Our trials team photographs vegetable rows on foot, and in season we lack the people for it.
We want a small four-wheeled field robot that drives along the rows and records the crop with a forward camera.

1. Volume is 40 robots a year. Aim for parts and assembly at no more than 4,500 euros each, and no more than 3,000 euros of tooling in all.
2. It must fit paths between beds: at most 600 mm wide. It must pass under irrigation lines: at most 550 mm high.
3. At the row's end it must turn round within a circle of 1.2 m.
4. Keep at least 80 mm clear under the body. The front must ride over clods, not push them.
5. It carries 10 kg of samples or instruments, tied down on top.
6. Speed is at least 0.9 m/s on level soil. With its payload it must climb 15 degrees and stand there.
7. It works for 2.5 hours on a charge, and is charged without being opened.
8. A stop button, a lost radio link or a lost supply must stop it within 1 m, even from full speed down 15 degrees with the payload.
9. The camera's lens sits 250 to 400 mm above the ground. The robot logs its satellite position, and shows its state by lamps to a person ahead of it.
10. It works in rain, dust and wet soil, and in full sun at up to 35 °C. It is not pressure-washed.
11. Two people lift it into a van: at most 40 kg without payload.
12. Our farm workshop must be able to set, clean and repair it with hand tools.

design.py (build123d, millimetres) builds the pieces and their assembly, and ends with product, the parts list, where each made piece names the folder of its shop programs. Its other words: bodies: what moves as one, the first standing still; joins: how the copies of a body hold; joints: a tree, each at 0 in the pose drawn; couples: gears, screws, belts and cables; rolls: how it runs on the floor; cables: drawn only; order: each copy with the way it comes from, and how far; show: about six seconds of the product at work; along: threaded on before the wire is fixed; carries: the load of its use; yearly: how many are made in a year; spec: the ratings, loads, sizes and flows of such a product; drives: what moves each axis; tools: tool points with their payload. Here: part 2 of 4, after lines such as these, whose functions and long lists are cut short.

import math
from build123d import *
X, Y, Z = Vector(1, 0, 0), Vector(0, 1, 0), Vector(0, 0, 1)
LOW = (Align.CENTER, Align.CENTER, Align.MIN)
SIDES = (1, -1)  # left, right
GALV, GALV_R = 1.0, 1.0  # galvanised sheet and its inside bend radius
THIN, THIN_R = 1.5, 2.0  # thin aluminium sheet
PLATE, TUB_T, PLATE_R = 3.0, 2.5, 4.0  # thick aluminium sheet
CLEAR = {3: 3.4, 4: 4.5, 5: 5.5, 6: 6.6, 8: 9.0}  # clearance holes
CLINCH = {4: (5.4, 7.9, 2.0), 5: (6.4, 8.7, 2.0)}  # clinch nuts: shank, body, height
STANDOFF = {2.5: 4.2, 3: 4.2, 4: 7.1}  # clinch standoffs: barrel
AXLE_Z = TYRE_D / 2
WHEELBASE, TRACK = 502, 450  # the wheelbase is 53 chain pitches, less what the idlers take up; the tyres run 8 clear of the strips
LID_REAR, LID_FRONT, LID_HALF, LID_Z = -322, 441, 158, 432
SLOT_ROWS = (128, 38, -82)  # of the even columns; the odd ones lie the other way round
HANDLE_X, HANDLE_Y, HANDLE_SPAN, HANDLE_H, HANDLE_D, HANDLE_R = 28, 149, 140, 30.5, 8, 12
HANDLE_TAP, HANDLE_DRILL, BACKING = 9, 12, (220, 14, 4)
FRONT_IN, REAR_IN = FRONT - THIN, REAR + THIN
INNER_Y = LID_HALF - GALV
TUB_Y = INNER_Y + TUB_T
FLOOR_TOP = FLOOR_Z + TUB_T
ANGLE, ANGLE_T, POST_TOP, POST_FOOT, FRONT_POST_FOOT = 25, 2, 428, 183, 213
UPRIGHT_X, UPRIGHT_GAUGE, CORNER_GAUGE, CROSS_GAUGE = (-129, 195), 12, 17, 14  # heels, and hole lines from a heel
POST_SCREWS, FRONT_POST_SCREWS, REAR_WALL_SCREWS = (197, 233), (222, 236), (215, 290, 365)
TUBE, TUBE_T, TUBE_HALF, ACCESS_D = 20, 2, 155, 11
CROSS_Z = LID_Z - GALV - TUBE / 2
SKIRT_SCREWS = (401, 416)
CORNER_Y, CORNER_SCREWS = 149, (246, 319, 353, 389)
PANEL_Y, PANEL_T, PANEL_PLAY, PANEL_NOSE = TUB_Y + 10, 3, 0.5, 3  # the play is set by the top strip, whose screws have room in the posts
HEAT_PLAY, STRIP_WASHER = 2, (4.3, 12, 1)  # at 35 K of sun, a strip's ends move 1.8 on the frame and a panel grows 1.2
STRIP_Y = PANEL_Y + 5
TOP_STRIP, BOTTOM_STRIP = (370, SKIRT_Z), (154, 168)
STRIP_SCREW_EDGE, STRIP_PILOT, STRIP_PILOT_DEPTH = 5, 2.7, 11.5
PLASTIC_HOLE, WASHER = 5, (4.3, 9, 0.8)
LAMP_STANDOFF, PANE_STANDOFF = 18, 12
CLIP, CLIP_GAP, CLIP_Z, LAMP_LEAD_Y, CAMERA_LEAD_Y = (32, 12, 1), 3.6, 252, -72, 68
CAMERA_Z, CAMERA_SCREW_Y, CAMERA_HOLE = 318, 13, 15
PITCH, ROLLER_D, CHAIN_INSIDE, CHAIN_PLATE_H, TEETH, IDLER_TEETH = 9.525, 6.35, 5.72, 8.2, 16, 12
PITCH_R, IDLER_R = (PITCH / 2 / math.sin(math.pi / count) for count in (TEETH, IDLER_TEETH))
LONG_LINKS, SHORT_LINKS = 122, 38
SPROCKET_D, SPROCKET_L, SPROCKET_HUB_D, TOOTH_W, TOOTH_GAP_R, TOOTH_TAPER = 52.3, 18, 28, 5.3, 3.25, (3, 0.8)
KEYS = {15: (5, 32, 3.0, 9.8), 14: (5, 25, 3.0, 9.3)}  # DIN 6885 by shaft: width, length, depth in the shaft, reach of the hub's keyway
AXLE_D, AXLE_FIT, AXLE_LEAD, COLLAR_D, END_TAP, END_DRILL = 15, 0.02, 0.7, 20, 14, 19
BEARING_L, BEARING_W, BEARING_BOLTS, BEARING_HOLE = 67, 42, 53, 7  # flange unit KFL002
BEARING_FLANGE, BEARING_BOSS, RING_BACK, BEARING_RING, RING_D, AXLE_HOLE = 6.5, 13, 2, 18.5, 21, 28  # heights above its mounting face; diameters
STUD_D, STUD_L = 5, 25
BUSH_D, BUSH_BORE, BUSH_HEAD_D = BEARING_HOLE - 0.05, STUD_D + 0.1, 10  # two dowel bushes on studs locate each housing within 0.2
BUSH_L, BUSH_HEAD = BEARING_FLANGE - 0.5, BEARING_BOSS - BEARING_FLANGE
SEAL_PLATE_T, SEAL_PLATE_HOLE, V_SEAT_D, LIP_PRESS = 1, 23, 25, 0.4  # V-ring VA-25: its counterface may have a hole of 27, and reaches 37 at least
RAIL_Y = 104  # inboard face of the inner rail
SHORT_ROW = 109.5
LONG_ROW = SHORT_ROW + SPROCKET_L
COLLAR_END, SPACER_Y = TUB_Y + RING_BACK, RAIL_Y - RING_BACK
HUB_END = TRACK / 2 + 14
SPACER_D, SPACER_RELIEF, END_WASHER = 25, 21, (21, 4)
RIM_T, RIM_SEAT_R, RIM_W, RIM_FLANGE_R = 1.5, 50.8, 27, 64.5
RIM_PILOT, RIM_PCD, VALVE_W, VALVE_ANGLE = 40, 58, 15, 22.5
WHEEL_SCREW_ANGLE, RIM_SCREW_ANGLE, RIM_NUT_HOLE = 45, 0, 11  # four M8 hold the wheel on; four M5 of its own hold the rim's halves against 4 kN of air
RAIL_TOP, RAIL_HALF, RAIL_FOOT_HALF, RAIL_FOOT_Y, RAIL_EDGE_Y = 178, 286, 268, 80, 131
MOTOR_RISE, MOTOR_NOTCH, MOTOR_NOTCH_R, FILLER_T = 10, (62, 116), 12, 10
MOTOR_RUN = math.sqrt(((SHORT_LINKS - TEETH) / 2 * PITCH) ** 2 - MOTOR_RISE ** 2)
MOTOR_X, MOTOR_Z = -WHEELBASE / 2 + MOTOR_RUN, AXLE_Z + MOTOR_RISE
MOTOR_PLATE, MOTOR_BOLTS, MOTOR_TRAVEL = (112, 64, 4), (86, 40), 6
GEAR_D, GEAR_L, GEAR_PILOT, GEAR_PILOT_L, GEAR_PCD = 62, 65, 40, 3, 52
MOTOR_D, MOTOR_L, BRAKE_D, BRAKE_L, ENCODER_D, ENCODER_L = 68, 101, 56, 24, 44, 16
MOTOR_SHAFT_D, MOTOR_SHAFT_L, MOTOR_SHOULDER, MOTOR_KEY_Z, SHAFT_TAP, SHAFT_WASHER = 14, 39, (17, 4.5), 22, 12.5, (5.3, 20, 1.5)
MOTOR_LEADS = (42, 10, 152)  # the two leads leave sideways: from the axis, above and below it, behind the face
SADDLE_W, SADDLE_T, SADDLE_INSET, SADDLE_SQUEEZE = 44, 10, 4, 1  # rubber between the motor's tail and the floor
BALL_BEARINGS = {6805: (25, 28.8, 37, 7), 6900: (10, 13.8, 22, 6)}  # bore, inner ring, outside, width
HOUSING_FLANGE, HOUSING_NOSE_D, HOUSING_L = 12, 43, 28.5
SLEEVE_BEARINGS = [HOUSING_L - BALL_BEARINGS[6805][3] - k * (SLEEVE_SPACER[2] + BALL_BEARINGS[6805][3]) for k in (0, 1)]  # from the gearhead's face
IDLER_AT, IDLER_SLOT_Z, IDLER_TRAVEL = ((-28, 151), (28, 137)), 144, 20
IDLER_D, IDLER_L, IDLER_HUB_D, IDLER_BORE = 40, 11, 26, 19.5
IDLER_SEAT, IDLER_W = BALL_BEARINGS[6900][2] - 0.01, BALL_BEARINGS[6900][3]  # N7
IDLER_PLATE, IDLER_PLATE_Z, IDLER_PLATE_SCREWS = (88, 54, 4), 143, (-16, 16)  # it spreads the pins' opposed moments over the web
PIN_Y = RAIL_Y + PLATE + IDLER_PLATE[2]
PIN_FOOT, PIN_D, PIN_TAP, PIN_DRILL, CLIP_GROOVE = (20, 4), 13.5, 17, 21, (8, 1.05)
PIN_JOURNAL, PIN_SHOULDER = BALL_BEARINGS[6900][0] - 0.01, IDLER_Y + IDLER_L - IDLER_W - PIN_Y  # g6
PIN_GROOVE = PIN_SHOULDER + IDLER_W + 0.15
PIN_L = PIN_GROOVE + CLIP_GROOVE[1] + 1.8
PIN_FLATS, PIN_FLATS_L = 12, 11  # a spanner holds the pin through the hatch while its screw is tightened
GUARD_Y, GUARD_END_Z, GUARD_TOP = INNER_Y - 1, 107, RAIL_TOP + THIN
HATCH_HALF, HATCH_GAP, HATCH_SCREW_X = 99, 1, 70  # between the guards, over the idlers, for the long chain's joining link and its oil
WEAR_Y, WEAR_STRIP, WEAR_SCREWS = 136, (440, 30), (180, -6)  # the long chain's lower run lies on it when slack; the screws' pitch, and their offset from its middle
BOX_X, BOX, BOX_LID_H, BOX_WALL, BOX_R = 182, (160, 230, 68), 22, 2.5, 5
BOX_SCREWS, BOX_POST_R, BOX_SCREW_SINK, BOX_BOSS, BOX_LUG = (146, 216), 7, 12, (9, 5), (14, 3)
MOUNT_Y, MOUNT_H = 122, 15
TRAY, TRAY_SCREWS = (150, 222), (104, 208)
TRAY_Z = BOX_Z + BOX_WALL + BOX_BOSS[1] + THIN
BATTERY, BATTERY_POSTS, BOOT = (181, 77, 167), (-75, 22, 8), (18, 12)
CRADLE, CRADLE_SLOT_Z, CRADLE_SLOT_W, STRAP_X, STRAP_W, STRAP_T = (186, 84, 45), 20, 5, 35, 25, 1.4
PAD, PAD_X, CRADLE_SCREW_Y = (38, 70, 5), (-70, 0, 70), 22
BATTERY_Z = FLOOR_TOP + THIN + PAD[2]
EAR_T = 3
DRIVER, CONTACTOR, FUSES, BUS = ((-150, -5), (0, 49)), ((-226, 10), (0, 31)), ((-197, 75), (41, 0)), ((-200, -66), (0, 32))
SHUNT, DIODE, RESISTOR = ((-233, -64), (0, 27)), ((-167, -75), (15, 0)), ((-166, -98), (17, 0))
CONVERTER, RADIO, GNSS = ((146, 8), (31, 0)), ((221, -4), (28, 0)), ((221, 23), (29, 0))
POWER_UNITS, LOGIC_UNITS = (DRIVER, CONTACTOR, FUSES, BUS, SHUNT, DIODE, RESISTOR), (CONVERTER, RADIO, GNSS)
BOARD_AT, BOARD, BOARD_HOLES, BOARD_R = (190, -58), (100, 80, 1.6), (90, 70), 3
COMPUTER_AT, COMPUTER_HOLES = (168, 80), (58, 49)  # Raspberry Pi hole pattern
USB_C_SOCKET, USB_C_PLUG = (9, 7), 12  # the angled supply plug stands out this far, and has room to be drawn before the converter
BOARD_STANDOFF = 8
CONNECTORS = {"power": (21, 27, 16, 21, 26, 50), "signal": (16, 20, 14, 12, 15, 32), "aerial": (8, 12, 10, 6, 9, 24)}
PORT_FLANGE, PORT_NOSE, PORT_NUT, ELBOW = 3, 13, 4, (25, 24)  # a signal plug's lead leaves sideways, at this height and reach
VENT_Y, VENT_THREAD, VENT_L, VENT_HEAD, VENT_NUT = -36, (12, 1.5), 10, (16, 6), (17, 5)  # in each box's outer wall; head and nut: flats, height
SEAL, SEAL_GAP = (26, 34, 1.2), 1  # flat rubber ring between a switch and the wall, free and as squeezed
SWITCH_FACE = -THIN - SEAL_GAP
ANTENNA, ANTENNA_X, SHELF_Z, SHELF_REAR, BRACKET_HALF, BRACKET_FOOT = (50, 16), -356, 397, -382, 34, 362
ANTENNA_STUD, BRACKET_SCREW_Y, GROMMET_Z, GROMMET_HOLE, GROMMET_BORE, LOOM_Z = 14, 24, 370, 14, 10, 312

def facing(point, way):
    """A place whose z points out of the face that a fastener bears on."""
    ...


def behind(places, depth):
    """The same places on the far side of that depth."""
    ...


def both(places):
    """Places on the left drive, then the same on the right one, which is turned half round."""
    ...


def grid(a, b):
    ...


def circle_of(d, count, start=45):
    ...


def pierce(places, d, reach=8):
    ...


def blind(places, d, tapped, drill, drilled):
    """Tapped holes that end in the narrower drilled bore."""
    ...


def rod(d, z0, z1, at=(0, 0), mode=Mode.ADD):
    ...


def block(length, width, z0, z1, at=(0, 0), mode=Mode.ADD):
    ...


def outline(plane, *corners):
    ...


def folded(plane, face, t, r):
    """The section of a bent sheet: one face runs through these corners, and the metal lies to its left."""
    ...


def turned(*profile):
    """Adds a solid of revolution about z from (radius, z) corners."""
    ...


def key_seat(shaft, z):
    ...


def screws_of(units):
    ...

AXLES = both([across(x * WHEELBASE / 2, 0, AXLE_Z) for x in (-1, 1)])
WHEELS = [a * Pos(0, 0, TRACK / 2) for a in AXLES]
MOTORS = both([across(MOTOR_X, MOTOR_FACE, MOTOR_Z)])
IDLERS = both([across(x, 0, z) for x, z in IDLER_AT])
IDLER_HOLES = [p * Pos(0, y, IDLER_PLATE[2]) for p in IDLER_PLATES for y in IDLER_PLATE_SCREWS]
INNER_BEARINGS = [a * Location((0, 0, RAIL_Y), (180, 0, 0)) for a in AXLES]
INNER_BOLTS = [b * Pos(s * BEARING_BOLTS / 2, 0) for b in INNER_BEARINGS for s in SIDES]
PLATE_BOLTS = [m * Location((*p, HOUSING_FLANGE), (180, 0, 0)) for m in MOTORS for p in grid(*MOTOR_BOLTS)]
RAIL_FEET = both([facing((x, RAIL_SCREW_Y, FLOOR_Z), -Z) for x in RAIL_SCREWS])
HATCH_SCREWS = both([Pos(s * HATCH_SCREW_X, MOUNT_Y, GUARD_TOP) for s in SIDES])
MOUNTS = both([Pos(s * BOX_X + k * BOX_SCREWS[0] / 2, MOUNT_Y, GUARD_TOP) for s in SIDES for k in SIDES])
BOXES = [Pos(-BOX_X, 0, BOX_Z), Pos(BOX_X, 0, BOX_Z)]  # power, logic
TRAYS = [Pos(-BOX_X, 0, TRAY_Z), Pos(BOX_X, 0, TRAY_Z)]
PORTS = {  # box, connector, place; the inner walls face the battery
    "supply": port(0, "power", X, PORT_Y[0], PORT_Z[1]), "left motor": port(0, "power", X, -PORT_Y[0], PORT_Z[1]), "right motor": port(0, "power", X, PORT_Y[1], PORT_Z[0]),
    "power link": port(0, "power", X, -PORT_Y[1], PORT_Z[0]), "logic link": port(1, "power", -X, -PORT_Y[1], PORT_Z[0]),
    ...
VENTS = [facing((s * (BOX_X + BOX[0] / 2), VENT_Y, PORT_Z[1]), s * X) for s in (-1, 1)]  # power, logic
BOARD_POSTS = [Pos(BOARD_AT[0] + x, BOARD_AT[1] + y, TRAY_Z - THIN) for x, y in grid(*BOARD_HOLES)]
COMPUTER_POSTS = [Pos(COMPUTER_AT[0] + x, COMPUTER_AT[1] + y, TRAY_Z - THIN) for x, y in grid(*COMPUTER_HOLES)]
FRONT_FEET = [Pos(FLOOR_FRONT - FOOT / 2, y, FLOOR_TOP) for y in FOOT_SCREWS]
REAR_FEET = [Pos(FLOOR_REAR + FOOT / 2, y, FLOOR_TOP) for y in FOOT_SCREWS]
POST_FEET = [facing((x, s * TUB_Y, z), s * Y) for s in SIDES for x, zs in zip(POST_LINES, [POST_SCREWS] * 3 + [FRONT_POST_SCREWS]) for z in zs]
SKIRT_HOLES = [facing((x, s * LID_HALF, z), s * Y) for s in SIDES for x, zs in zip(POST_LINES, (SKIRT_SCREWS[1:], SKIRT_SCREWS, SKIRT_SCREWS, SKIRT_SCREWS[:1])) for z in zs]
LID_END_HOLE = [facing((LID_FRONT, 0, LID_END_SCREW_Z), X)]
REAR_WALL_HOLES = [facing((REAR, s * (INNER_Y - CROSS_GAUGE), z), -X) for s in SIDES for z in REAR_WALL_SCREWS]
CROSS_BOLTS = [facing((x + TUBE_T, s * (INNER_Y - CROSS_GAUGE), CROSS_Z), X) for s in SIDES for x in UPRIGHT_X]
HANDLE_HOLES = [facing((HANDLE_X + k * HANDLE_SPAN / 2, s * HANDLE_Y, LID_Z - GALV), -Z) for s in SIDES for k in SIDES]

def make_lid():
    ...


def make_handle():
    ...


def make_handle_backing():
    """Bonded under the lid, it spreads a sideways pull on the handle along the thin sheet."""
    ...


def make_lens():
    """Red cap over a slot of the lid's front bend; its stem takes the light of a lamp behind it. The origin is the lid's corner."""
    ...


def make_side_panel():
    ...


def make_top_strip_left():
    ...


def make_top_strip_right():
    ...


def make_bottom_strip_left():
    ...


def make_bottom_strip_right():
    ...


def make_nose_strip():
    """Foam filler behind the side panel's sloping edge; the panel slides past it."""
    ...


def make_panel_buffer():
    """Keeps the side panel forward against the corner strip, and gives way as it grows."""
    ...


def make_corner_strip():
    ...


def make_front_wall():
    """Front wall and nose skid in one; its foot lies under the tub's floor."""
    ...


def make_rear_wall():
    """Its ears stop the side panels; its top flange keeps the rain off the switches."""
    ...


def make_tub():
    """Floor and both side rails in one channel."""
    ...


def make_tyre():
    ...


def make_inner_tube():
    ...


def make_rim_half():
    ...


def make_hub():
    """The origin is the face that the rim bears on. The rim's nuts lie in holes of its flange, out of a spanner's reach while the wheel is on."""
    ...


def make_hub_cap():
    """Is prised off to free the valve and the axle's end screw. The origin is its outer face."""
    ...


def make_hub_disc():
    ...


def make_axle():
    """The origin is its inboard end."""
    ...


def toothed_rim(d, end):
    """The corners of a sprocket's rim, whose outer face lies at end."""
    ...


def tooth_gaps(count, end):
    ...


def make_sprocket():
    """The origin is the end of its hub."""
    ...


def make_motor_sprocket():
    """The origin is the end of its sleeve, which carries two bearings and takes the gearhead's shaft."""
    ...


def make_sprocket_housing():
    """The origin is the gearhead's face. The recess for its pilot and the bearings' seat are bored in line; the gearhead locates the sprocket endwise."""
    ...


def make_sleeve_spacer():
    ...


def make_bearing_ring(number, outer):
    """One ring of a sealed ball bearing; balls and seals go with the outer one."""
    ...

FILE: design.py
def make_spacer(length=SHORT_ROW - SPACER_Y):
    """Between the inner bearing's ring and a sprocket; the long one is relieved to clear the key."""
    r, bore, seat = SPACER_D / 2, AXLE_D / 2 + 0.1, SHORT_ROW - SPACER_Y
    with BuildPart() as spacer:
        turned((bore, 0), (RING_D / 2, 0), (r, r - RING_D / 2), (r, length - 0.3), (r - 0.3, length), (bore, length))
        if length > seat:
            rod(SPACER_RELIEF, seat, length, mode=Mode.SUBTRACT)
    return spacer.part


def make_long_spacer():
    return make_spacer(LONG_ROW - SPACER_Y)


def make_inner_rail():
    """Z section of the left drive: foot, web with bearings, motor and idlers, and a top flange for guards and boxes."""
    web, tangent = RAIL_Y + PLATE, FLOOR_TOP + PLATE + PLATE_R
    with BuildPart() as rail:
        extrude(folded(Plane.YZ, [(RAIL_FOOT_Y, FLOOR_TOP), (web, FLOOR_TOP), (web, RAIL_TOP - PLATE), (RAIL_EDGE_Y, RAIL_TOP - PLATE)], PLATE, PLATE_R), RAIL_HALF, both=True)
        for s in SIDES:  # the ends clear the nose
            corners = [(RAIL_FOOT_HALF, 0), (RAIL_HALF, 0), (RAIL_HALF, tangent), (RAIL_FOOT_HALF, tangent)]
            extrude(outline(Plane.XZ, *((s * x, z) for x, z in corners)), TUB_Y, both=True, mode=Mode.SUBTRACT)
        with BuildSketch(Plane.XZ):  # its own motor drops into one notch, the other motor's encoder into the other
            with Locations([(s * MOTOR_X, RAIL_TOP) for s in SIDES]):
                RectangleRounded(MOTOR_NOTCH[0], 2 * (RAIL_TOP - MOTOR_NOTCH[1]), MOTOR_NOTCH_R)
            with Locations([(x, IDLER_SLOT_Z) for x, _ in IDLER_AT]):
                SlotCenterToCenter(IDLER_TRAVEL, CLEAR[8], rotation=90)
        extrude(amount=TUB_Y, both=True, mode=Mode.SUBTRACT)
        pierce(INNER_BEARINGS[:2], AXLE_HOLE)
        pierce(INNER_BOLTS[:4], STUD_D)
        pierce(PLATE_BOLTS[:4], CLINCH[5][0])
        pierce(IDLER_HOLES[:2], CLEAR[4])
        pierce(MOUNTS[:4] + HATCH_SCREWS[:2], CLINCH[4][0])
        pierce(RAIL_FEET[:5], CLINCH[5][0], 2 * PLATE)
    return rail.part


def make_motor_plate():
    with BuildPart() as plate:
        with BuildSketch():
            RectangleRounded(*MOTOR_PLATE[:2], 5)
            Circle(HOUSING_NOSE_D / 2 + 0.15, mode=Mode.SUBTRACT)
            for angle in (45, -45):  # the screws lie so near the pilot that their holes open into it
                SlotCenterToCenter(GEAR_PCD, CLEAR[5], rotation=angle, mode=Mode.SUBTRACT)
            with Locations(grid(*MOTOR_BOLTS)):
                SlotCenterToCenter(MOTOR_TRAVEL, CLEAR[5], mode=Mode.SUBTRACT)
        extrude(amount=MOTOR_PLATE[2])
    return plate.part


def make_notch_filler():
    """Foam that straddles the encoder and shuts the far rail's notch against soil and fingers; it gives as the motor is moved. y points down."""
    top, foot = MOTOR_Z - RAIL_TOP, MOTOR_Z - MOTOR_NOTCH[1] - MOTOR_NOTCH_R
    with BuildPart() as filler:
        with BuildSketch():
            with Locations((0, (top + foot) / 2)):
                Rectangle(MOTOR_NOTCH[0], foot - top)
            with Locations((0, foot)):
                SlotCenterToCenter(2 * foot, ENCODER_D, rotation=90, mode=Mode.SUBTRACT)
        extrude(amount=FILLER_T)
    return filler.part


def make_motor_saddle():
    """Rubber that carries the motor's tail. It is squeezed against the floor, and slides there as the motor is moved. y points down."""
    with BuildPart() as saddle:
        with BuildSketch():
            Rectangle(SADDLE_W, MOTOR_Z - FLOOR_TOP + SADDLE_SQUEEZE, align=(Align.CENTER, Align.MIN))
            Circle(MOTOR_D / 2, mode=Mode.SUBTRACT)
        extrude(amount=SADDLE_T)
    return saddle.part


def make_idler():
    """A sprocket on a ball bearing. The origin is the end of its hub."""
    hub, bore, seat, floor = IDLER_HUB_D / 2, IDLER_BORE / 2, IDLER_SEAT / 2, IDLER_L - IDLER_W
    with BuildPart() as idler:
        turned((bore, 0), (hub - 0.5, 0), (hub, 0.5), (hub, IDLER_L - TOOTH_W), *toothed_rim(IDLER_D, IDLER_L), (seat + 0.5, IDLER_L), (seat, IDLER_L - 0.5), (seat, floor), (bore, floor))
        tooth_gaps(IDLER_TEETH, IDLER_L)
    return idler.part


def make_idler_pin():
    (foot, height), r, journal, groove, after = PIN_FOOT, PIN_D / 2, PIN_JOURNAL / 2, CLIP_GROOVE[0] / 2, PIN_GROOVE + CLIP_GROOVE[1]
    with BuildPart() as pin:
        turned((0, 0), (foot / 2, 0), (foot / 2, height), (r, height + foot / 2 - r), (r, PIN_SHOULDER), (journal, PIN_SHOULDER), (journal, PIN_GROOVE), (groove, PIN_GROOVE), (groove, after),
               (journal, after), (journal, PIN_L - 0.5), (journal - 0.5, PIN_L), (0, PIN_L))
        for s in SIDES:
            block(PIN_D, PIN_D, PIN_SHOULDER - PIN_FLATS_L, PIN_SHOULDER, (s * (PIN_FLATS + PIN_D) / 2, 0), Mode.SUBTRACT)
        blind([Rot(180, 0, 0)], 8, PIN_TAP, 6.8, PIN_DRILL)
    return pin.part


def make_idler_plate():
    """y points down."""
    with BuildPart() as plate:
        with BuildSketch():
            RectangleRounded(*IDLER_PLATE[:2], 8)
            with Locations([(x, IDLER_PLATE_Z - IDLER_SLOT_Z) for x, _ in IDLER_AT]):
                SlotCenterToCenter(IDLER_TRAVEL, CLEAR[8], rotation=90, mode=Mode.SUBTRACT)
            with Locations([(0, y) for y in IDLER_PLATE_SCREWS]):
                Circle(CLEAR[4] / 2, mode=Mode.SUBTRACT)
        extrude(amount=IDLER_PLATE[2])
    return plate.part


def make_chain_guard(side):
    """Closes one end of a chain case. It has no lip, so it slides inboard from under the posts and lifts out."""
    end = RAIL_HALF + THIN + THIN_R
    with BuildPart() as guard:
        extrude(folded(Plane.XZ.offset(-RAIL_Y), [(end, GUARD_END_Z), (end, GUARD_TOP), (HATCH_HALF + HATCH_GAP, GUARD_TOP)], THIN, THIN_R), GUARD_Y - RAIL_Y, dir=Y)
        pierce(MOUNTS[:2], CLEAR[4], 2)
        if side < 0:
            mirror(about=Plane.XZ, mode=Mode.REPLACE)
    return guard.part


def make_chain_guard_left():
    return make_chain_guard(1)


def make_chain_guard_right():
    return make_chain_guard(-1)


def make_chain_hatch():
    """The middle of a chain case's cover; it lifts straight out beside the battery. The origin lies between its screws."""
    with BuildPart() as hatch:
        with BuildSketch():
            with Locations((0, (RAIL_Y + GUARD_Y) / 2 - MOUNT_Y)):
                RectangleRounded(2 * HATCH_HALF, GUARD_Y - RAIL_Y, 2)
            with Locations([(s * HATCH_SCREW_X, 0) for s in SIDES]):
                Circle(CLEAR[4] / 2, mode=Mode.SUBTRACT)
        extrude(amount=THIN)
    return hatch.part


def make_wear_strip():
    """Its outer screws stand in slots and are drawn up lightly, so that it can grow."""
    pitch, aside = WEAR_SCREWS
    with BuildPart() as strip:
        with BuildSketch():
            RectangleRounded(*WEAR_STRIP, 8)
            with Locations((0, aside)):
                Circle(CLEAR[4] / 2, mode=Mode.SUBTRACT)
            with Locations([(s * pitch, aside) for s in SIDES]):
                SlotCenterToCenter(HEAT_PLAY / 2, CLEAR[4], mode=Mode.SUBTRACT)
        extrude(amount=THIN)
    return strip.part


def idler_run():
    """The rollers of the long chain's upper run, from the top of the driven sprocket, under the first idler and over the second; y points down."""
    wheels = [(Vector(), PITCH_R), *((Vector(x + WHEELBASE / 2, AXLE_Z - z), s * IDLER_R) for (x, z), s in zip(IDLER_AT, (-1, 1))), (Vector(WHEELBASE, 0), PITCH_R)]
    slopes = [0, *(math.atan2((b - a).Y, (b - a).X) + math.asin((r - s) / (b - a).length) for (a, r), (b, s) in zip(wheels, wheels[1:])), 0]
    points = [centre + Vector(math.sin(a), -math.cos(a)) * r for (centre, r), before, after in zip(wheels, slopes, slopes[1:]) for k in range(7) for a in [before + (after - before) * k / 6]]
    path, run = Wire.make_polygon(points, close=False), (LONG_LINKS - TEETH) // 2
    return [path.position_at(k / run) for k in range(run)]


def in_mesh(k):
    """Turns idler k (0 or 1) so that a gap faces the nearest roller."""
    x, z = IDLER_AT[k]
    arm = min((roller - Vector(x + WHEELBASE / 2, AXLE_Z - z) for roller in idler_run()), key=lambda v: v.length)
    return Rot(0, 0, math.degrees(math.atan2(arm.Y, arm.X)))


def make_chain(far, links, upper=None):
    """A closed roller chain round a sprocket at the origin and one at far; y points down, and idlers may guide its upper run."""
    far, run = Vector(far), (links - TEETH) // 2
    seat = lambda k: Vector(0, PITCH_R).rotate(Axis.Z, k * 360 / TEETH)
    rollers = [seat(k) for k in range(TEETH // 2)]
    rollers += upper or [seat(TEETH // 2) + far * (k / run) for k in range(run)]
    rollers += [far + seat(k) for k in range(TEETH // 2, TEETH)]
    rollers += [seat(0) + far * (1 - k / run) for k in range(run)]
    pairs = list(zip(rollers, rollers[1:] + rollers[:1]))
    with BuildPart() as chain:
        with BuildSketch():
            with Locations(*rollers):
                Circle(ROLLER_D / 2)
        extrude(amount=CHAIN_INSIDE / 2, both=True)
        for first, z, t, h in ((0, CHAIN_INSIDE / 2, 1.4, CHAIN_PLATE_H), (1, CHAIN_INSIDE / 2 + 1.4, 1.2, CHAIN_PLATE_H - 0.6)):  # inner and outer plates
            with BuildSketch(Plane.XY.offset(z), Plane.XY.offset(-z - t)):
                with Locations(*(Location((a + b) / 2, (0, 0, math.degrees(math.atan2((b - a).Y, (b - a).X)))) for a, b in pairs[first::2])):
                    SlotCenterToCenter(PITCH, h)
            extrude(amount=t)
    return chain.part


def make_long_chain():
    return make_chain((WHEELBASE, 0), LONG_LINKS, idler_run())


def make_short_chain():
    return make_chain((MOTOR_RUN, -MOTOR_RISE), SHORT_LINKS)


def bearing_flange(hole):
    """The outline of a flange unit, with its two bolt holes."""
    ear, big, small = BEARING_BOLTS / 2, BEARING_W / 2, (BEARING_L - BEARING_BOLTS) / 2
    way = X.rotate(Axis.Z, math.degrees(math.acos((big - small) / ear)))
    quarter = [way * big, way * small + X * ear]
    with BuildSketch(mode=Mode.PRIVATE) as flange:
        Circle(big)
        for s in SIDES:
            Polygon(*((s * p.X, s * p.Y) for p in quarter), *((s * p.X, -s * p.Y) for p in reversed(quarter)), align=None)
        with Locations([(s * ear, 0) for s in SIDES]):
            Circle(small)
            Circle(hole / 2, mode=Mode.SUBTRACT)
    return flange.sketch


def make_bearing_housing():
    with BuildPart() as housing:
        extrude(bearing_flange(BEARING_HOLE), BEARING_FLANGE, dir=Z)
        rod(BEARING_W, 0, BEARING_BOSS)
        rod(AXLE_HOLE, 0, BEARING_BOSS, mode=Mode.SUBTRACT)
        rod(32.04, 1.98, 11.02, mode=Mode.SUBTRACT)
    return housing.part


def make_dowel_bush():
    """Fills a housing's bolt hole round its stud; its head stands level with the boss. The origin is under the head."""
    bore, r, head = BUSH_BORE / 2, BUSH_D / 2, BUSH_HEAD_D / 2
    with BuildPart() as bush:
        turned((bore, -BUSH_L), (r - 0.3, -BUSH_L), (r, 0.3 - BUSH_L), (r, 0), (head, 0), (head, BUSH_HEAD), (bore, BUSH_HEAD))
    return bush.part


def make_seal_plate():
    """Bedded in sealant on an outer bearing's boss; the V-ring's lip runs on its bright face."""
    with BuildPart() as plate:
        extrude(bearing_flange(CLEAR[5]), SEAL_PLATE_T, dir=Z)
        rod(SEAL_PLATE_HOLE, 0, SEAL_PLATE_T, mode=Mode.SUBTRACT)
    return plate.part


def make_bearing_insert():
    """Its grub screws are left out: the axle's end screws clamp the inner ring."""
    with BuildPart() as insert:
        rod(RING_D, RING_BACK, BEARING_RING)
        rod(32, RING_BACK, 11)
        rod(AXLE_D, 0, BEARING_RING, mode=Mode.SUBTRACT)
        chamfer(insert.edges().filter_by(GeomType.CIRCLE).group_by(SortBy.RADIUS)[0], 0.5)
    return insert.part


def make_v_ring():
    """The origin is the tip of its lip. Its bore is 3 % under its seat."""
    r = 0.97 * V_SEAT_D / 2
    with BuildPart() as ring:
        turned((r, 2), (r + 1.5, 2), (r + 4.5, 0), (r + 5, 0), (r + 5, 0.5), (r + 2.5, 2.6), (r + 4.5, 2.6), (r + 3.5, 6), (r, 6))
    return ring.part


def make_gearmotor():
    """Gearhead, motor, brake and encoder. The origin is the gearhead's face; y points down."""
    tail, (reach, apart, back) = -GEAR_L - MOTOR_L, MOTOR_LEADS
    with BuildPart() as motor:
        rod(GEAR_PILOT, 0, GEAR_PILOT_L)
        rod(GEAR_D, -GEAR_L, 0)
        rod(MOTOR_D, tail, -GEAR_L)
        chamfer(motor.edges().filter_by(GeomType.CIRCLE).group_by(SortBy.RADIUS)[-1], 2)
        rod(BRAKE_D, tail - BRAKE_L, tail)
        rod(ENCODER_D, tail - BRAKE_L - ENCODER_L, tail - BRAKE_L)
        block(reach, 2 * apart + 14, -back - 9, -back + 9, (reach / 2, 0))  # sealed outlet of both leads
        rod(MOTOR_SHOULDER[0] + 0.05, -8, GEAR_PILOT_L, mode=Mode.SUBTRACT)
        rod(30.05, -28.03, -7.97, mode=Mode.SUBTRACT)
        for p in circle_of(GEAR_PCD, 4):
            rod(5, -10, 0, p, Mode.SUBTRACT)
    return motor.part


def make_gearmotor_shaft():
    with BuildPart() as shaft:
        rod(MOTOR_SHAFT_D - AXLE_FIT, 0, MOTOR_SHAFT_L)
        chamfer(shaft.edges().sort_by(Axis.Z)[-1], 0.6)
        rod(MOTOR_SHOULDER[0], -8, MOTOR_SHOULDER[1])
        rod(30, -28, -8)
        key_seat(MOTOR_SHAFT_D, MOTOR_KEY_Z)
        rod(5, MOTOR_SHAFT_L - SHAFT_TAP, MOTOR_SHAFT_L, mode=Mode.SUBTRACT)
    return shaft.part


def make_key(shaft):
    """It lies as in its seat, about the shaft's axis."""
    width, length, depth, _ = KEYS[shaft]
    with BuildPart() as key:
        with BuildSketch(Plane.YZ.offset(shaft / 2 - depth)):
            SlotOverall(length - 0.2, width - 0.02, rotation=90)
        extrude(amount=width)
    return key.part


# ---- Frame

def post_holes(kind):
    """A post's foot, and the holes (gauge, z, diameter) in its side leg and in its cross leg."""
    nut, strip = CLINCH[4][0], TOP_STRIP[1] - STRIP_SCREW_EDGE
    foot, gauge, screws, skirt, cross = {
        "rear": (POST_FOOT, CORNER_GAUGE, POST_SCREWS, SKIRT_SCREWS[1:], [(CROSS_GAUGE, z, CLEAR[4]) for z in REAR_WALL_SCREWS]),
        "upright": (POST_FOOT, UPRIGHT_GAUGE, POST_SCREWS, SKIRT_SCREWS, [(CROSS_GAUGE, CROSS_Z, CLINCH[5][0])]),
        "front": (FRONT_POST_FOOT, CORNER_GAUGE, FRONT_POST_SCREWS, SKIRT_SCREWS[:1], [(INNER_Y - CORNER_Y, z, nut) for z in CORNER_SCREWS])}[kind]
    sliding = 5 if kind == "upright" else 3.5 + 2 * HEAT_PLAY  # round the top strip's screw
    return foot, [(gauge, z, CLEAR[4]) for z in screws] + [(gauge, strip, sliding)] + [(gauge, z, nut) for z in skirt], cross


def make_post(kind, mirrored):
    """Angle with its heel on the z axis; the side leg lies along x, or along y if mirrored."""
    foot, side, cross = post_holes(kind)
    with BuildPart() as post:
        extrude(outline(Plane.XY.offset(foot), (0, 0), (ANGLE, 0), (ANGLE, ANGLE_T), (ANGLE_T, ANGLE_T), (ANGLE_T, ANGLE), (0, ANGLE)), POST_TOP - foot)
        for gauge, z, d in side:
            pierce([facing((gauge, 0, z), Y)], d, ANGLE_T)
        for gauge, z, d in cross:
            pierce([facing((0, gauge, z), X)], d, ANGLE_T)
        if mirrored:
            mirror(about=Plane((0, 0, 0), z_dir=X - Y), mode=Mode.REPLACE)
    return post.part


def make_rear_post_left():
    return make_post("rear", True)


def make_rear_post_right():
    return make_post("rear", False)


def make_upright_left():
    return make_post("upright", False)


def make_upright_right():
    return make_post("upright", True)


def make_front_post_left():
    return make_post("front", False)


def make_front_post_right():
    return make_post("front", True)


def make_cross_member():
    """Ties two uprights, and carries the lid between two columns of slots."""
    with BuildPart() as member:
        with BuildSketch(Plane.XZ):
            Rectangle(TUBE, TUBE)
            Rectangle(TUBE - 2 * TUBE_T, TUBE - 2 * TUBE_T, mode=Mode.SUBTRACT)
        extrude(amount=TUBE_HALF, both=True)
        for wall, d in ((-TUBE / 2, CLEAR[5]), (TUBE / 2, ACCESS_D)):  # the screw goes in through the far wall and bears on the near one
            pierce([facing((wall, s * (INNER_Y - CROSS_GAUGE), 0), X) for s in SIDES], d, TUBE_T)
    return member.part


def make_battery_cradle():
    length, width, height = CRADLE
    bend = THIN + THIN_R
    with BuildPart() as cradle:
        for plane, span, run in ((Plane.YZ, width / 2, length / 2), (Plane.XZ, length / 2, width / 2)):
            extrude(folded(plane, [(-span, height), (-span, 0), (span, 0), (span, height)], THIN, THIN_R), run - bend, both=True)
        with BuildSketch(Plane.XZ):
            with Locations([(s * STRAP_X, CRADLE_SLOT_Z) for s in SIDES]):
                SlotCenterToCenter(STRAP_W, CRADLE_SLOT_W)
        extrude(amount=width, both=True, mode=Mode.SUBTRACT)
        pierce([Pos(*p) for p in grid(2 * STRAP_X, 2 * CRADLE_SCREW_Y)], CLEAR[4])
    return cradle.part


def make_battery_pad():
    with BuildPart() as pad:
        with BuildSketch():
            RectangleRounded(*PAD[:2], 3)
        extrude(amount=PAD[2])
    return pad.part


def make_tray(which, holes):
    """The mounting plate in a box. The origin is the middle of its top face."""
    home = TRAYS[which].inverse()
    with BuildPart() as tray:
        with BuildSketch():
            Rectangle(*TRAY)
            with Locations(grid(*BOX_SCREWS)):
                RectangleRounded(2 * BOX_POST_R + 2, 2 * BOX_POST_R + 2, 4, mode=Mode.SUBTRACT)
            with Locations(grid(*TRAY_SCREWS)):
                Circle(CLEAR[4] / 2, mode=Mode.SUBTRACT)
        extrude(amount=-THIN)
        for places, d in holes:
            pierce([home * p for p in places], d, 2)
    return tray.part


def make_power_tray():
    return make_tray(0, [(screws_of(POWER_UNITS), CLINCH[4][0])])


def make_logic_tray():
    return make_tray(1, [(screws_of(LOGIC_UNITS), CLINCH[4][0]), (BOARD_POSTS, STANDOFF[3]), (COMPUTER_POSTS, STANDOFF[2.5])])


def make_controller_board():
    with BuildPart() as board:
        with BuildSketch():
            RectangleRounded(*BOARD[:2], BOARD_R)
            with Locations(grid(*BOARD_HOLES)):
                Circle(1.6, mode=Mode.SUBTRACT)
        extrude(amount=BOARD[2])
    return board.part



def box_shell(height, floor):
    """Half of an enclosure, open above or below; its screws lie in corner posts outside the seal."""
    with BuildSketch(mode=Mode.PRIVATE) as outside:
        RectangleRounded(*BOX[:2], BOX_R)
    with BuildSketch(Plane.XY.offset(floor), mode=Mode.PRIVATE) as room:
        Rectangle(BOX[0] - 2 * BOX_WALL, BOX[1] - 2 * BOX_WALL)
        with Locations(grid(*BOX_SCREWS)):
            Circle(BOX_POST_R, mode=Mode.SUBTRACT)
    extrude(outside.sketch, height)
    extrude(room.sketch, height - BOX_WALL, mode=Mode.SUBTRACT)


def make_box(which):
    """The origin is the middle of its underside."""
    (boss, height), (lug, thick) = BOX_BOSS, BOX_LUG
    with BuildPart() as box:
        box_shell(BOX[2], BOX_WALL)
        with BuildSketch():
            with Locations(grid(BOX_SCREWS[0], BOX[1])):
                SlotCenterToCenter(2 * MOUNT_Y - BOX[1], lug, rotation=90)
            with Locations(grid(BOX_SCREWS[0], 2 * MOUNT_Y)):
                Circle(CLEAR[5] / 2, mode=Mode.SUBTRACT)
        extrude(amount=thick)
        for p in grid(*TRAY_SCREWS):
            rod(boss, BOX_WALL, BOX_WALL + height, p)
            rod(4, BOX_WALL - 0.5, BOX_WALL + height, p, Mode.SUBTRACT)
        for p in grid(*BOX_SCREWS):
            rod(4, BOX[2] - 12, BOX[2], p, Mode.SUBTRACT)
        for owner, kind, place in PORTS.values():
            if owner == which:
                pierce([BOXES[which].inverse() * place], CONNECTORS[kind][0] + 0.2, BOX_WALL)
        pierce([BOXES[which].inverse() * VENTS[which]], VENT_THREAD[0] + 0.2, BOX_WALL)
    return box.part


def make_box_lid():
    with BuildPart() as lid:
        box_shell(BOX_LID_H, 0)
        with Locations([(*p, BOX_LID_H) for p in grid(*BOX_SCREWS)]):
            CounterBoreHole(CLEAR[4] / 2, 4.2, BOX_SCREW_SINK)
    return lid.part


def make_vent():
    """Lets air in as rain cools a warm box, so that it draws no water past its seals. The origin is the wall's outer face."""
    # membrane, air passages and the seal under its head are left undrawn
    r = VENT_THREAD[0] / 2
    with BuildPart() as vent:
        hexagon(*VENT_HEAD)
        turned((0, -VENT_L), (r - 1, -VENT_L), (r, 1 - VENT_L), (r, 0), (0, 0))
    return vent.part


def make_vent_nut():
    with BuildPart() as nut:
        hexagon(*VENT_NUT)
        rod(VENT_THREAD[0], 0, VENT_NUT[1], mode=Mode.SUBTRACT)
    return nut.part


def make_port_socket(kind):
    """The origin is the wall's outer face."""
    # contacts, key and the seal under its flange are left undrawn
    barrel, flange, depth, nose, _, _ = CONNECTORS[kind]
    with BuildPart() as socket:
        rod(barrel, -depth, 0)
        rod(flange, 0, PORT_FLANGE)
        rod(nose, PORT_FLANGE, PORT_NOSE)
    return socket.part

def make_port_plug(kind):
    """It lies as on its socket; a signal plug is angled toward y."""
    _, _, _, nose, d, length = CONNECTORS[kind]
    with BuildPart() as plug:
        rod(d, PORT_FLANGE + 1, PORT_NOSE + 4)  # coupling ring
        rod(0.8 * d, PORT_NOSE + 4, length)
        if kind == "signal":
            with Locations(facing((0, 0, ELBOW[0]), Y)):
                Cylinder(5.5, ELBOW[1], align=LOW)
        rod(nose, 0, PORT_NOSE, mode=Mode.SUBTRACT)
    return plug.part


def ears(unit, length, width):
    """The base plate of a unit on a tray, with its two screw holes."""
    with BuildSketch(mode=Mode.PRIVATE) as base:
        RectangleRounded(length, width, 4)
        with Locations([(s * unit[1][0], s * unit[1][1]) for s in SIDES]):
            Circle(CLEAR[4] / 2, mode=Mode.SUBTRACT)
    extrude(base.sketch, EAR_T)


def posts(spots, d, base):
    for x, y, z in spots:
        rod(d, base, z, (x, y))


DRIVER_PINS = {name: (-24, (k - 2.5) * 9, 18) for k, name in enumerate(("M1A", "M1B", "B-", "B+", "M2A", "M2B"))} | {"signal": (25, -12, 14)}
CONTACTOR_PINS = {"in": (0, 12, 44), "out": (0, -12, 44), "coil": (22, -14, 16)}
FUSE_PINS = {f"{way} {end}": (x, y, 14) for way, y in (("main", -15), ("logic", 0), ("charge", 15)) for end, x in (("in", 27), ("out", -27))}
BUS_PINS = {name: (0, (1.5 - k) * 12, 16) for k, name in enumerate(("driver", "logic", "battery", "charge"))}
SHUNT_PINS, DIODE_PINS, RESISTOR_PINS = {"+": (10, 8, 22), "-": (10, -8, 22)}, {"anode": (6, 6, 14), "cathode": (-6, 6, 14)}, {"out": (8, 0, 14), "in": (-8, 0, 14)}
CONVERTER_PINS = {"+": (-18, 14, 26), "-": (-8, 14, 26), "through": (-14, -14, 26), "5 V": (16, 10, 26)}
RADIO_PINS, GNSS_PINS = {"out": (-16, 0, 20), "aerial": (14, 0, 20)}, {"usb": (16, 0, 18), "aerial": (-16, 0, 18)}
COOLER_X, COOLER_W, COOLER_Z, FINS, FIN_T = -3, 40, (5, 7, 15, 25), 8, 1.5  # on the processor: the undersides of base, fins and fan, and the fan's top
COMPUTER_PINS = {"5 V": (-21, -28.5, 3.3), "serial": (-16, 24.5, 10), "camera": (55, 0, 13), "gnss": (55, -18, 13), "fan": (COOLER_X - COOLER_W / 2, 12, 20), "fan supply": (-21, 24.5, 10)}


def make_motor_driver():
    with BuildPart() as driver:
        ears(DRIVER, 65, 110)
        block(65, 86, EAR_T, 7)
        for s in SIDES:
            block(65, 3, 7, 24, (0, s * 31))
            with Locations((0, s * 37, 7)), GridLocations(7.8, 0, 9, 1):
                Box(2, 12, 17, align=LOW)
            rod(13, 7, 26, (0, s * 9))
        block(12, 56, 7, 15, (-24, 0))
        posts(DRIVER_PINS.values(), 6.5, 7)
    return driver.part


def make_contactor():
    with BuildPart() as contactor:
        ears(CONTACTOR, 36, 76)
        block(34, 46, EAR_T, 35)
        fillet(contactor.edges().filter_by(Axis.Z).group_by(Axis.Z)[-1], 5)
        block(12, 12, EAR_T, 12, (20, -14))
        posts(CONTACTOR_PINS.values(), 8, EAR_T)
    return contactor.part


def make_fuse_block():
    with BuildPart() as fuses:
        ears(FUSES, 94, 48)
        block(68, 48, EAR_T, 10)
        with Locations((0, 0, 10)), GridLocations(0, 15, 1, 3):
            Box(22, 8, 20, align=LOW)
        posts(FUSE_PINS.values(), 8, 10)
    return fuses.part


def make_bus_bar():
    with BuildPart() as bar:
        ears(BUS, 18, 78)
        block(14, 52, EAR_T, 11)
        posts(BUS_PINS.values(), 8, 11)
    return bar.part


def make_shunt_regulator():
    with BuildPart() as shunt:
        ears(SHUNT, 38, 66)
        block(38, 42, EAR_T, 16)
        with Locations((-8, 0, 16)), GridLocations(5, 0, 4, 1):
            Box(1.5, 42, 10, align=LOW)
        posts(SHUNT_PINS.values(), 7, 16)
    return shunt.part


def make_return_diode():
    with BuildPart() as diode:
        ears(DIODE, 38, 25)
        block(20, 25, EAR_T, 10)
        posts(DIODE_PINS.values(), 7, 10)
    return diode.part


def make_precharge_resistor():
    with BuildPart() as resistor:
        ears(RESISTOR, 44, 16)
        block(24, 16, EAR_T, 10)
        posts(RESISTOR_PINS.values(), 3, 10)
    return resistor.part


def make_converter():
    with BuildPart() as converter:
        ears(CONVERTER, 74, 46)
        block(50, 46, EAR_T, 20)
        with Locations((0, 0, 20)), GridLocations(0, 4, 1, 3):
            Box(50, 1.5, 4, align=LOW)
        posts(CONVERTER_PINS.values(), 7, 20)
    return converter.part


def make_radio_receiver():
    with BuildPart() as radio:
        ears(RADIO, 68, 22)
        block(44, 22, EAR_T, 16)
        block(8, 12, 16, 20, RADIO_PINS["out"][:2])
        posts([RADIO_PINS["aerial"]], 6, 16)
    return radio.part


def make_gnss_receiver():
    with BuildPart() as gnss:
        ears(GNSS, 70, 26)
        block(46, 26, EAR_T, 14)
        posts([GNSS_PINS["aerial"]], 6, 14)
        block(9, 6, 14, 18, GNSS_PINS["usb"][:2])
    return gnss.part


def make_antenna():
    with BuildPart() as antenna:
        rod(ANTENNA[0], 0, ANTENNA[1])
        fillet(antenna.edges().sort_by(Axis.Z)[-1], 8)
        rod(16, -ANTENNA_STUD, 0)
    return antenna.part


def make_computer():
    """The origin is the middle of its hole pattern, under the board."""
    base, fins, fan, top = COOLER_Z
    with BuildPart() as computer:
        with BuildSketch():
            with Locations((10, 0)):
                RectangleRounded(85, 56, 3)
            with Locations(grid(*COMPUTER_HOLES)):
                Circle(1.35, mode=Mode.SUBTRACT)
        extrude(amount=BOARD[2])
        for y, length, width, height in ((-18, 17, 13, 17), (0, 17, 13, 17), (18, 21, 16, 15)):  # USB, USB, Ethernet
            block(length, width, BOARD[2], height, (55 - length / 2, y))
        block(50, 5, BOARD[2], 10, (0, 24.5))  # pin header
        x, mouth, _ = COMPUTER_PINS["5 V"]
        block(*USB_C_SOCKET, BOARD[2], 5, (x, mouth + USB_C_SOCKET[1] / 2))
        block(18, 18, BOARD[2], base, (COOLER_X, 3))
        block(COOLER_W, COOLER_W, base, fins, (COOLER_X, 0))  # heat sink
        with Locations((COOLER_X, 0, fins)), GridLocations((COOLER_W - FIN_T) / (FINS - 1), 0, FINS, 1):
            Box(FIN_T, COOLER_W, fan - fins, align=LOW)
        block(COOLER_W, COOLER_W, fan, top, (COOLER_X, 0))  # the fan also stirs the box's air; its blades are left undrawn
        rod(COOLER_W - 3, fan, top, (COOLER_X, 0), Mode.SUBTRACT)
        rod(COOLER_W / 2, fan, top, (COOLER_X, 0))
    return computer.part


def make_battery():
    x, y, height = BATTERY_POSTS
    with BuildPart() as battery:
        block(*BATTERY[:2], 0, BATTERY[2])
        fillet(battery.edges().filter_by(Axis.Z), 4)
        chamfer(battery.faces().sort_by(Axis.Z)[-1].edges(), 1)
        posts([(x, s * y, BATTERY[2] + height) for s in SIDES], 12, BATTERY[2])
    return battery.part


def make_terminal_boot():
    """Stretched over a post and its lug; the lead leaves toward +x."""
    with BuildPart() as boot:
        rod(BOOT[0], 0, BOOT[1])
        fillet(boot.edges().sort_by(Axis.Z)[-1], 2)
        rod(11.6, 0, BATTERY_POSTS[2], mode=Mode.SUBTRACT)
        pierce([facing((BOOT[0] / 2, 0, BATTERY_POSTS[2] - 3), X)], 5, 5)
    return boot.part


def make_battery_strap():
    """Over the battery, with an eye through the cradle's slot at each end, so that it pulls the battery down on its pads. The origin is the battery's underside."""
    side, wall, top = BATTERY[1] / 2, CRADLE[1] / 2, BATTERY[2]
    slot, rim = (FLOOR_TOP + z - BATTERY_Z for z in (CRADLE_SLOT_Z + CRADLE_SLOT_W / 2, CRADLE[2]))
    half = [(wall, slot), (wall, rim), (side, top)]
    with BuildPart() as strap:
        with BuildSketch(Plane.YZ):
            inside = Polygon(*half, *((-y, z) for y, z in reversed(half)), align=None)
            offset(amount=STRAP_T)
            add(inside, mode=Mode.SUBTRACT)
            Rectangle(2 * (wall - THIN), 2 * rim, mode=Mode.SUBTRACT)
            with Locations([(s * (wall - THIN / 2), (slot + rim) / 2) for s in SIDES]):
                RectangleRounded(THIN + 2 * STRAP_T, rim - slot + 2 * STRAP_T, 1)
                Rectangle(THIN, rim - slot, mode=Mode.SUBTRACT)
        extrude(amount=STRAP_W / 2, both=True)
    return strap.part


LAMP_L, LAMP_TAB, CAMERA_L = 28, 3, 24


def make_lamp():
    with BuildPart() as lamp:
        rod(22, 0, 7)
        fillet(lamp.edges().sort_by(Axis.Z)[-1], 3)
        rod(16, -14, 0)
        rod(13, 5 - LAMP_L, -14)
        for s in SIDES:
            block(0.8, 2.8, -LAMP_L, 5 - LAMP_L, (s * LAMP_TAB, 0))
    return lamp.part


def make_camera():
    with BuildPart() as camera:
        block(34, 34, -CAMERA_L, 0)
        fillet(camera.edges().filter_by(Axis.Z), 3)
        rod(14, 0, 10)
        rod(10, 9, 10, mode=Mode.SUBTRACT)
        for s in SIDES:
            rod(3, -7, 0, (s * CAMERA_SCREW_Y, 0), Mode.SUBTRACT)
    return camera.part


# On the rear wall: z points out of the robot, y up; the leads leave downward from these depths and drops.
SWITCH_LEADS, STOP_LEADS, CHARGE_LEADS, AUXILIARY_LEADS = (12, 46, 4), (0, 20, 24), (4, 21, 9), (8, 20, 28)


def make_stop_button():
    with BuildPart() as button:
        turned((0, -16), (11, -16), (11, 0), (20, 0), (20, 2), (14, 4), (14, 12), (9, 12), (9, 17), (20, 19), (20, 25), (15, 29), (0, 31))
    return button.part


def make_stop_contact():
    with BuildPart() as contact:
        block(36, 40, -40, SWITCH_FACE)
        rod(22, -17, SWITCH_FACE, mode=Mode.SUBTRACT)
        block(12, 8, -STOP_LEADS[1] - 4, -STOP_LEADS[1] + 4, (0, 4 - STOP_LEADS[2]))
    return contact.part


def make_main_switch():
    aside, depth, drop = SWITCH_LEADS
    with BuildPart() as switch:
        block(48, 48, -38, SWITCH_FACE)
        fillet(switch.edges().filter_by(Axis.Z), 6)
        rod(22, SWITCH_FACE, 9)
        block(3, 3, SWITCH_FACE, -0.1, (0, 11.1))  # lug for the wall's notch
        for s in SIDES:  # terminal studs
            rod(2 * drop, -depth - 6, -38, (s * aside, 0))
        aside, depth, drop = AUXILIARY_LEADS
        block(2 * aside, 10, -depth - 5, -depth + 5, (0, 1 - drop))  # auxiliary contact
    return switch.part


def make_main_switch_knob():
    with BuildPart() as knob:
        rod(42, 0, 13)
        block(10, 40, 13, 28)
        fillet(knob.edges().filter_by(Axis.Z).group_by(Axis.Z)[-1], 4)
        rod(22, 0, 10, mode=Mode.SUBTRACT)
    return knob.part


def make_charge_socket():
    aside, depth, _ = CHARGE_LEADS
    with BuildPart() as socket:
        turned((0, -14), (8, -14), (8, 0), (10, 0), (10, 2), (8, 2), (8, 8), (0, 8))
        for s in SIDES:
            rod(2.5, 0, 8, (s * 3, 0), Mode.SUBTRACT)
            rod(3, -depth - 2, -14, (s * aside, 0))
    return socket.part


def make_socket_cap():
    with BuildPart() as cap:
        rod(19, 2, 10)
        rod(15.5, 2, 8, mode=Mode.SUBTRACT)
    return cap.part


def make_rubber_mount():
    with BuildPart() as mount:
        rod(15, 0, MOUNT_H)
        rod(4, -10, MOUNT_H + 10)
    return mount.part


def make_grommet():
    bore, neck, lip = GROMMET_BORE / 2, GROMMET_HOLE / 2, GROMMET_HOLE / 2 + 0.8
    with BuildPart() as grommet:
        turned((bore, 2.5), (neck + 1.5, 2.5), (neck + 2.5, 0), (neck, 0), (neck, -THIN), (lip, -THIN), (neck - 0.5, -THIN - 2.5), (bore, -THIN - 2.5))
    return grommet.part


def make_cable_clip():
    length, width, t = CLIP
    with BuildPart() as clip:
        block(length, width, 0, 2 * t + CLIP_GAP)
        block(length, width, t, t + CLIP_GAP, (2 * t, 0), Mode.SUBTRACT)
        block(2 * t, width, 2 * t, t + CLIP_GAP, (length / 2 - t, 0))
    return clip.part


# ---- Standard fasteners

def hex_socket(size, top, depth):
    with BuildSketch(Plane.XY.offset(top), mode=Mode.PRIVATE) as socket:
        RegularPolygon(size / 2, 6, major_radius=False)
    extrude(socket.sketch, -depth, mode=Mode.SUBTRACT)


def make_button_screw(d, length):  # ISO 7380
    head, height, size = {3: (5.7, 1.65, 2), 4: (7.6, 2.2, 2.5), 5: (9.5, 2.75, 3), 8: (14, 4.4, 5)}[d]
    with BuildPart() as screw:
        turned((0, -length), (0.39 * d, -length), (d / 2, 0.11 * d - length), (d / 2, 0), (head / 2, 0), (head / 2, 0.15 * height), (0.45 * head, 0.4 * height), (0.34 * head, 0.76 * height), (0.21 * head, height), (0, height))
        hex_socket(size, height, 0.6 * height)
    return screw.part


def make_cap_screw(d, length):  # ISO 4762
    head, size = {2.5: (4.5, 2), 5: (8.5, 4), 8: (13, 6)}[d]
    with BuildPart() as screw:
        turned((0, -length), (d / 2 - 0.4, -length), (d / 2, 0.4 - length), (d / 2, 0), (head / 2, 0), (head / 2, 0.9 * d), (head / 2 - 0.1 * d, d), (0, d))
        hex_socket(size, d, 0.55 * d)
    return screw.part


def hexagon(flats, height):
    """A bolt's head or a nut, with its corners turned off."""
    with BuildSketch(mode=Mode.PRIVATE) as shape:
        RegularPolygon(flats / 2, 6, major_radius=False)
    extrude(shape.sketch, height)
    r, drop = flats / 2, 0.12 * flats
    revolve(outline(Plane.XZ, (0, 0), (r, 0), (1.3 * r, drop), (1.3 * r, height - drop), (r, height), (0, height)), Axis.Z, mode=Mode.INTERSECT)


def make_hex_bolt():  # ISO 4017 M8 x 25
    with BuildPart() as bolt:
        hexagon(13, 5.3)
        turned((0, -25), (3.4, -25), (4, -24.4), (4, 0), (0, 0))
    return bolt.part


def make_lock_nut(d):  # ISO 10511
    flats, height, top = {4: (7, 3.2, 5), 5: (8, 4.7, 6.2)}[d]
    with BuildPart() as nut:
        hexagon(flats, height)
        turned((0, height), (0.47 * flats, height), (0.4 * flats, top), (0, top))
        rod(d, 0, top, mode=Mode.SUBTRACT)
    return nut.part


def make_stud():
    """Self-clinching; the origin is the sheet's far face."""
    with BuildPart() as stud:
        rod(STUD_D, 0, STUD_L)
        chamfer(stud.edges().sort_by(Axis.Z)[-1], 0.6)
    return stud.part


def make_tapping_screw():  # 3.5 x 13
    with BuildPart() as screw:
        turned((0, -13), (0.35, -13), (1.75, -10.2), (1.75, 0), (3.3, 0), (3.3, 1.7), (2.25, 2.9), (0, 2.9))
        for length, width in ((3.6, 0.8), (0.8, 3.6)):
            block(length, width, 1.4, 2.9, mode=Mode.SUBTRACT)
    return screw.part


def make_clinch_nut(d):
    shank, body, height = CLINCH[d]
    with BuildPart() as nut:
        turned((d / 2, -0.9), (shank / 2, -0.9), (shank / 2, 0), (body / 2, 0), (body / 2, height), (d / 2, height))
    return nut.part


def make_ring(bore, d, height):
    """Washers, flat seals, ring nuts and standoffs."""
    with BuildPart() as ring:
        rod(d, 0, height)
        rod(bore, 0, height, mode=Mode.SUBTRACT)
    return ring.part


def make_e_clip():  # DIN 6799 8
    with BuildPart() as clip:
        rod(16, 0, 1)
        rod(CLIP_GROOVE[0], 0, 1, mode=Mode.SUBTRACT)
        block(10, 6.6, 0, 1, (5, 0), Mode.SUBTRACT)
    return clip.part


def up(places, z):
    return [p * Pos(0, 0, z) for p in places]


def on_tray(unit):
    return Pos(*unit[0], TRAY_Z)


def flank(y, t, side):
    """For a flat piece that stands along the robot, from y outward."""
    return Location(Plane.XZ.offset(-y - t if side > 0 else y))


if __name__ == "__main__":
    tyre, inner_tube, rim_half, hub, hub_cap, hub_disc = make_tyre(), make_inner_tube(), make_rim_half(), make_hub(), make_hub_cap(), make_hub_disc()
    axle, sprocket, motor_sprocket, spacer, long_spacer = make_axle(), make_sprocket(), make_motor_sprocket(), make_spacer(), make_long_spacer()
    housing, insert, bush, seal_plate, v_ring = make_bearing_housing(), make_bearing_insert(), make_dowel_bush(), make_seal_plate(), make_v_ring()
    gearmotor, gearmotor_shaft, motor_plate, motor_saddle, long_chain, short_chain = make_gearmotor(), make_gearmotor_shaft(), make_motor_plate(), make_motor_saddle(), make_long_chain(), make_short_chain()
    sprocket_housing, sleeve_spacer, notch_filler, key, motor_key = make_sprocket_housing(), make_sleeve_spacer(), make_notch_filler(), make_key(AXLE_D), make_key(MOTOR_SHAFT_D)
    sleeve_inner, sleeve_outer, idler_inner, idler_outer = (make_bearing_ring(number, outer) for number in BALL_BEARINGS for outer in (False, True))
    inner_rail, idler, idler_pin, idler_plate, e_clip = make_inner_rail(), make_idler(), make_idler_pin(), make_idler_plate(), make_e_clip()
    guard_left, guard_right, chain_hatch, wear_strip = make_chain_guard_left(), make_chain_guard_right(), make_chain_hatch(), make_wear_strip()
    side_panel, nose_strip, corner_strip, handle, backing, cross_member = make_side_panel(), make_nose_strip(), make_corner_strip(), make_handle(), make_handle_backing(), make_cross_member()
    upright_left, upright_right, lamp, clip, buffer = make_upright_left(), make_upright_right(), make_lamp(), make_cable_clip(), make_panel_buffer()
    battery_pad, strap, boot, mount, box_lid = make_battery_pad(), make_battery_strap(), make_terminal_boot(), make_rubber_mount(), make_box_lid()
    vent, vent_nut = make_vent(), make_vent_nut()
    power_socket, signal_socket, aerial_socket = map(make_port_socket, CONNECTORS)
    power_plug, signal_plug, aerial_plug = map(make_port_plug, CONNECTORS)
    power_nut, ring_nut, aerial_nut = (make_ring(barrel, flange + 1, PORT_NUT) for barrel, flange, *_ in CONNECTORS.values())
    m3x6, m4x6, m4x8, m4x10, m4x16, m4x20, m5x10, m5x12, m8x16 = (make_button_screw(*s) for s in ((3, 6), (4, 6), (4, 8), (4, 10), (4, 16), (4, 20), (5, 10), (5, 12), (8, 16)))
    cap25x6, cap5x12, cap5x25, cap8x16 = (make_cap_screw(*s) for s in ((2.5, 6), (5, 12), (5, 25), (8, 16)))
    hex_bolt, stud, tapping, nut4, nut5, lock4, lock5 = make_hex_bolt(), make_stud(), make_tapping_screw(), make_clinch_nut(4), make_clinch_nut(5), make_lock_nut(4), make_lock_nut(5)
    washer4, washer5, end_washer, shaft_washer = make_ring(*WASHER), make_ring(5.3, 10, 1), make_ring(8.4, *END_WASHER), make_ring(*SHAFT_WASHER)
    strip_washer, switch_seal = make_ring(*STRIP_WASHER), make_ring(*SEAL)
    lamp_standoff, board_standoff, computer_standoff = make_ring(4, STANDOFF[4], LAMP_STANDOFF), make_ring(3, STANDOFF[3], BOARD_STANDOFF), make_ring(2.5, STANDOFF[2.5], BOARD_STANDOFF)
    drives, axle_ends = both([Location()]), up(AXLES, HUB_END) + up(INNER_BEARINGS, BEARING_RING)
    idler_bolts, unit_screws = behind(up(IDLERS, RAIL_Y), 0), screws_of(POWER_UNITS + LOGIC_UNITS)
    rim_screws = [w * Pos(*p, RIM_T) for w in WHEELS for p in circle_of(RIM_PCD, 4, RIM_SCREW_ANGLE)]
    sleeve_bearings, idler_bearings = [m * Pos(0, 0, z) for m in MOTORS for z in SLEEVE_BEARINGS], up(IDLERS, PIN_Y + PIN_SHOULDER)
    assembly = Compound(children=[
        Location() * make_tub(),  # Tub-1
        Location() * make_front_wall(),  # Front wall-1
        Location() * make_rear_wall(),  # Rear wall-1
        *[p * m4x10 for p in behind(FRONT_FEET + REAR_FEET, TUB_T + THIN)],  # Wall screw
        *[p * lock4 for p in FRONT_FEET + REAR_FEET],  # Wall nut
        *[p * m4x10 for p in REAR_WALL_HOLES],  # Rear screw
        *[p * lock4 for p in behind(REAR_WALL_HOLES, THIN + ANGLE_T)],  # Rear nut
        Location((REAR_IN, INNER_Y, 0), (0, 0, -90)) * make_rear_post_left(),  # Rear post left-1
        Location((REAR_IN, -INNER_Y, 0)) * make_rear_post_right(),  # Rear post right-1
        *[Location((x, INNER_Y, 0), (0, 0, 180)) * upright_left for x in UPRIGHT_X],  # Upright left
        *[Location((x, -INNER_Y, 0), (0, 0, 90)) * upright_right for x in UPRIGHT_X],  # Upright right
        Location((FRONT_IN, INNER_Y, 0), (0, 0, 180)) * make_front_post_left(),  # Front post left-1
        Location((FRONT_IN, -INNER_Y, 0), (0, 0, 90)) * make_front_post_right(),  # Front post right-1
        *[p * m4x10 for p in POST_FEET],  # Post screw
        *[p * lock4 for p in behind(POST_FEET, TUB_T + ANGLE_T)],  # Post nut
        *[Pos(x + TUBE / 2, 0, CROSS_Z) * cross_member for x in UPRIGHT_X],  # Cross member
        *[p * m5x10 for p in CROSS_BOLTS],  # Cross screw
        *[p * nut5 for p in behind(CROSS_BOLTS, TUBE_T + ANGLE_T)],  # Cross nut
        Location() * make_lid(),  # Lid-1
        *[p * m4x8 for p in SKIRT_HOLES + LID_END_HOLE],  # Lid screw
        *[p * nut4 for p in behind(SKIRT_HOLES, GALV + ANGLE_T) + behind(LID_END_HOLE, GALV + THIN)],  # Lid nut
        *[Pos(HANDLE_X, s * HANDLE_Y, LID_Z) * handle for s in SIDES],  # Handle
        *[Pos(HANDLE_X, s * HANDLE_Y, LID_Z - GALV - BACKING[2]) * backing for s in SIDES],  # Handle backing
        *[p * m5x12 for p in up(HANDLE_HOLES, BACKING[2])],  # Handle screw
        Pos(LID_FRONT, SLOT_ROWS[2], LID_Z) * make_lens(),  # Lens-1
        *[flank(PANEL_Y, PANEL_T, s) * side_panel for s in SIDES],  # Side panel
        *[Location(Plane((REAR_IN, s * (STRIP_Y + TUB_Y) / 2, (BOTTOM_STRIP[1] + TOP_STRIP[0]) / 2), x_dir=Y, z_dir=X)) * buffer for s in SIDES],  # Panel buffer
        Location() * make_top_strip_left(),  # Top strip left-1
        Location() * make_top_strip_right(),  # Top strip right-1
        Location() * make_bottom_strip_left(),  # Bottom strip left-1
        Location() * make_bottom_strip_right(),  # Bottom strip right-1
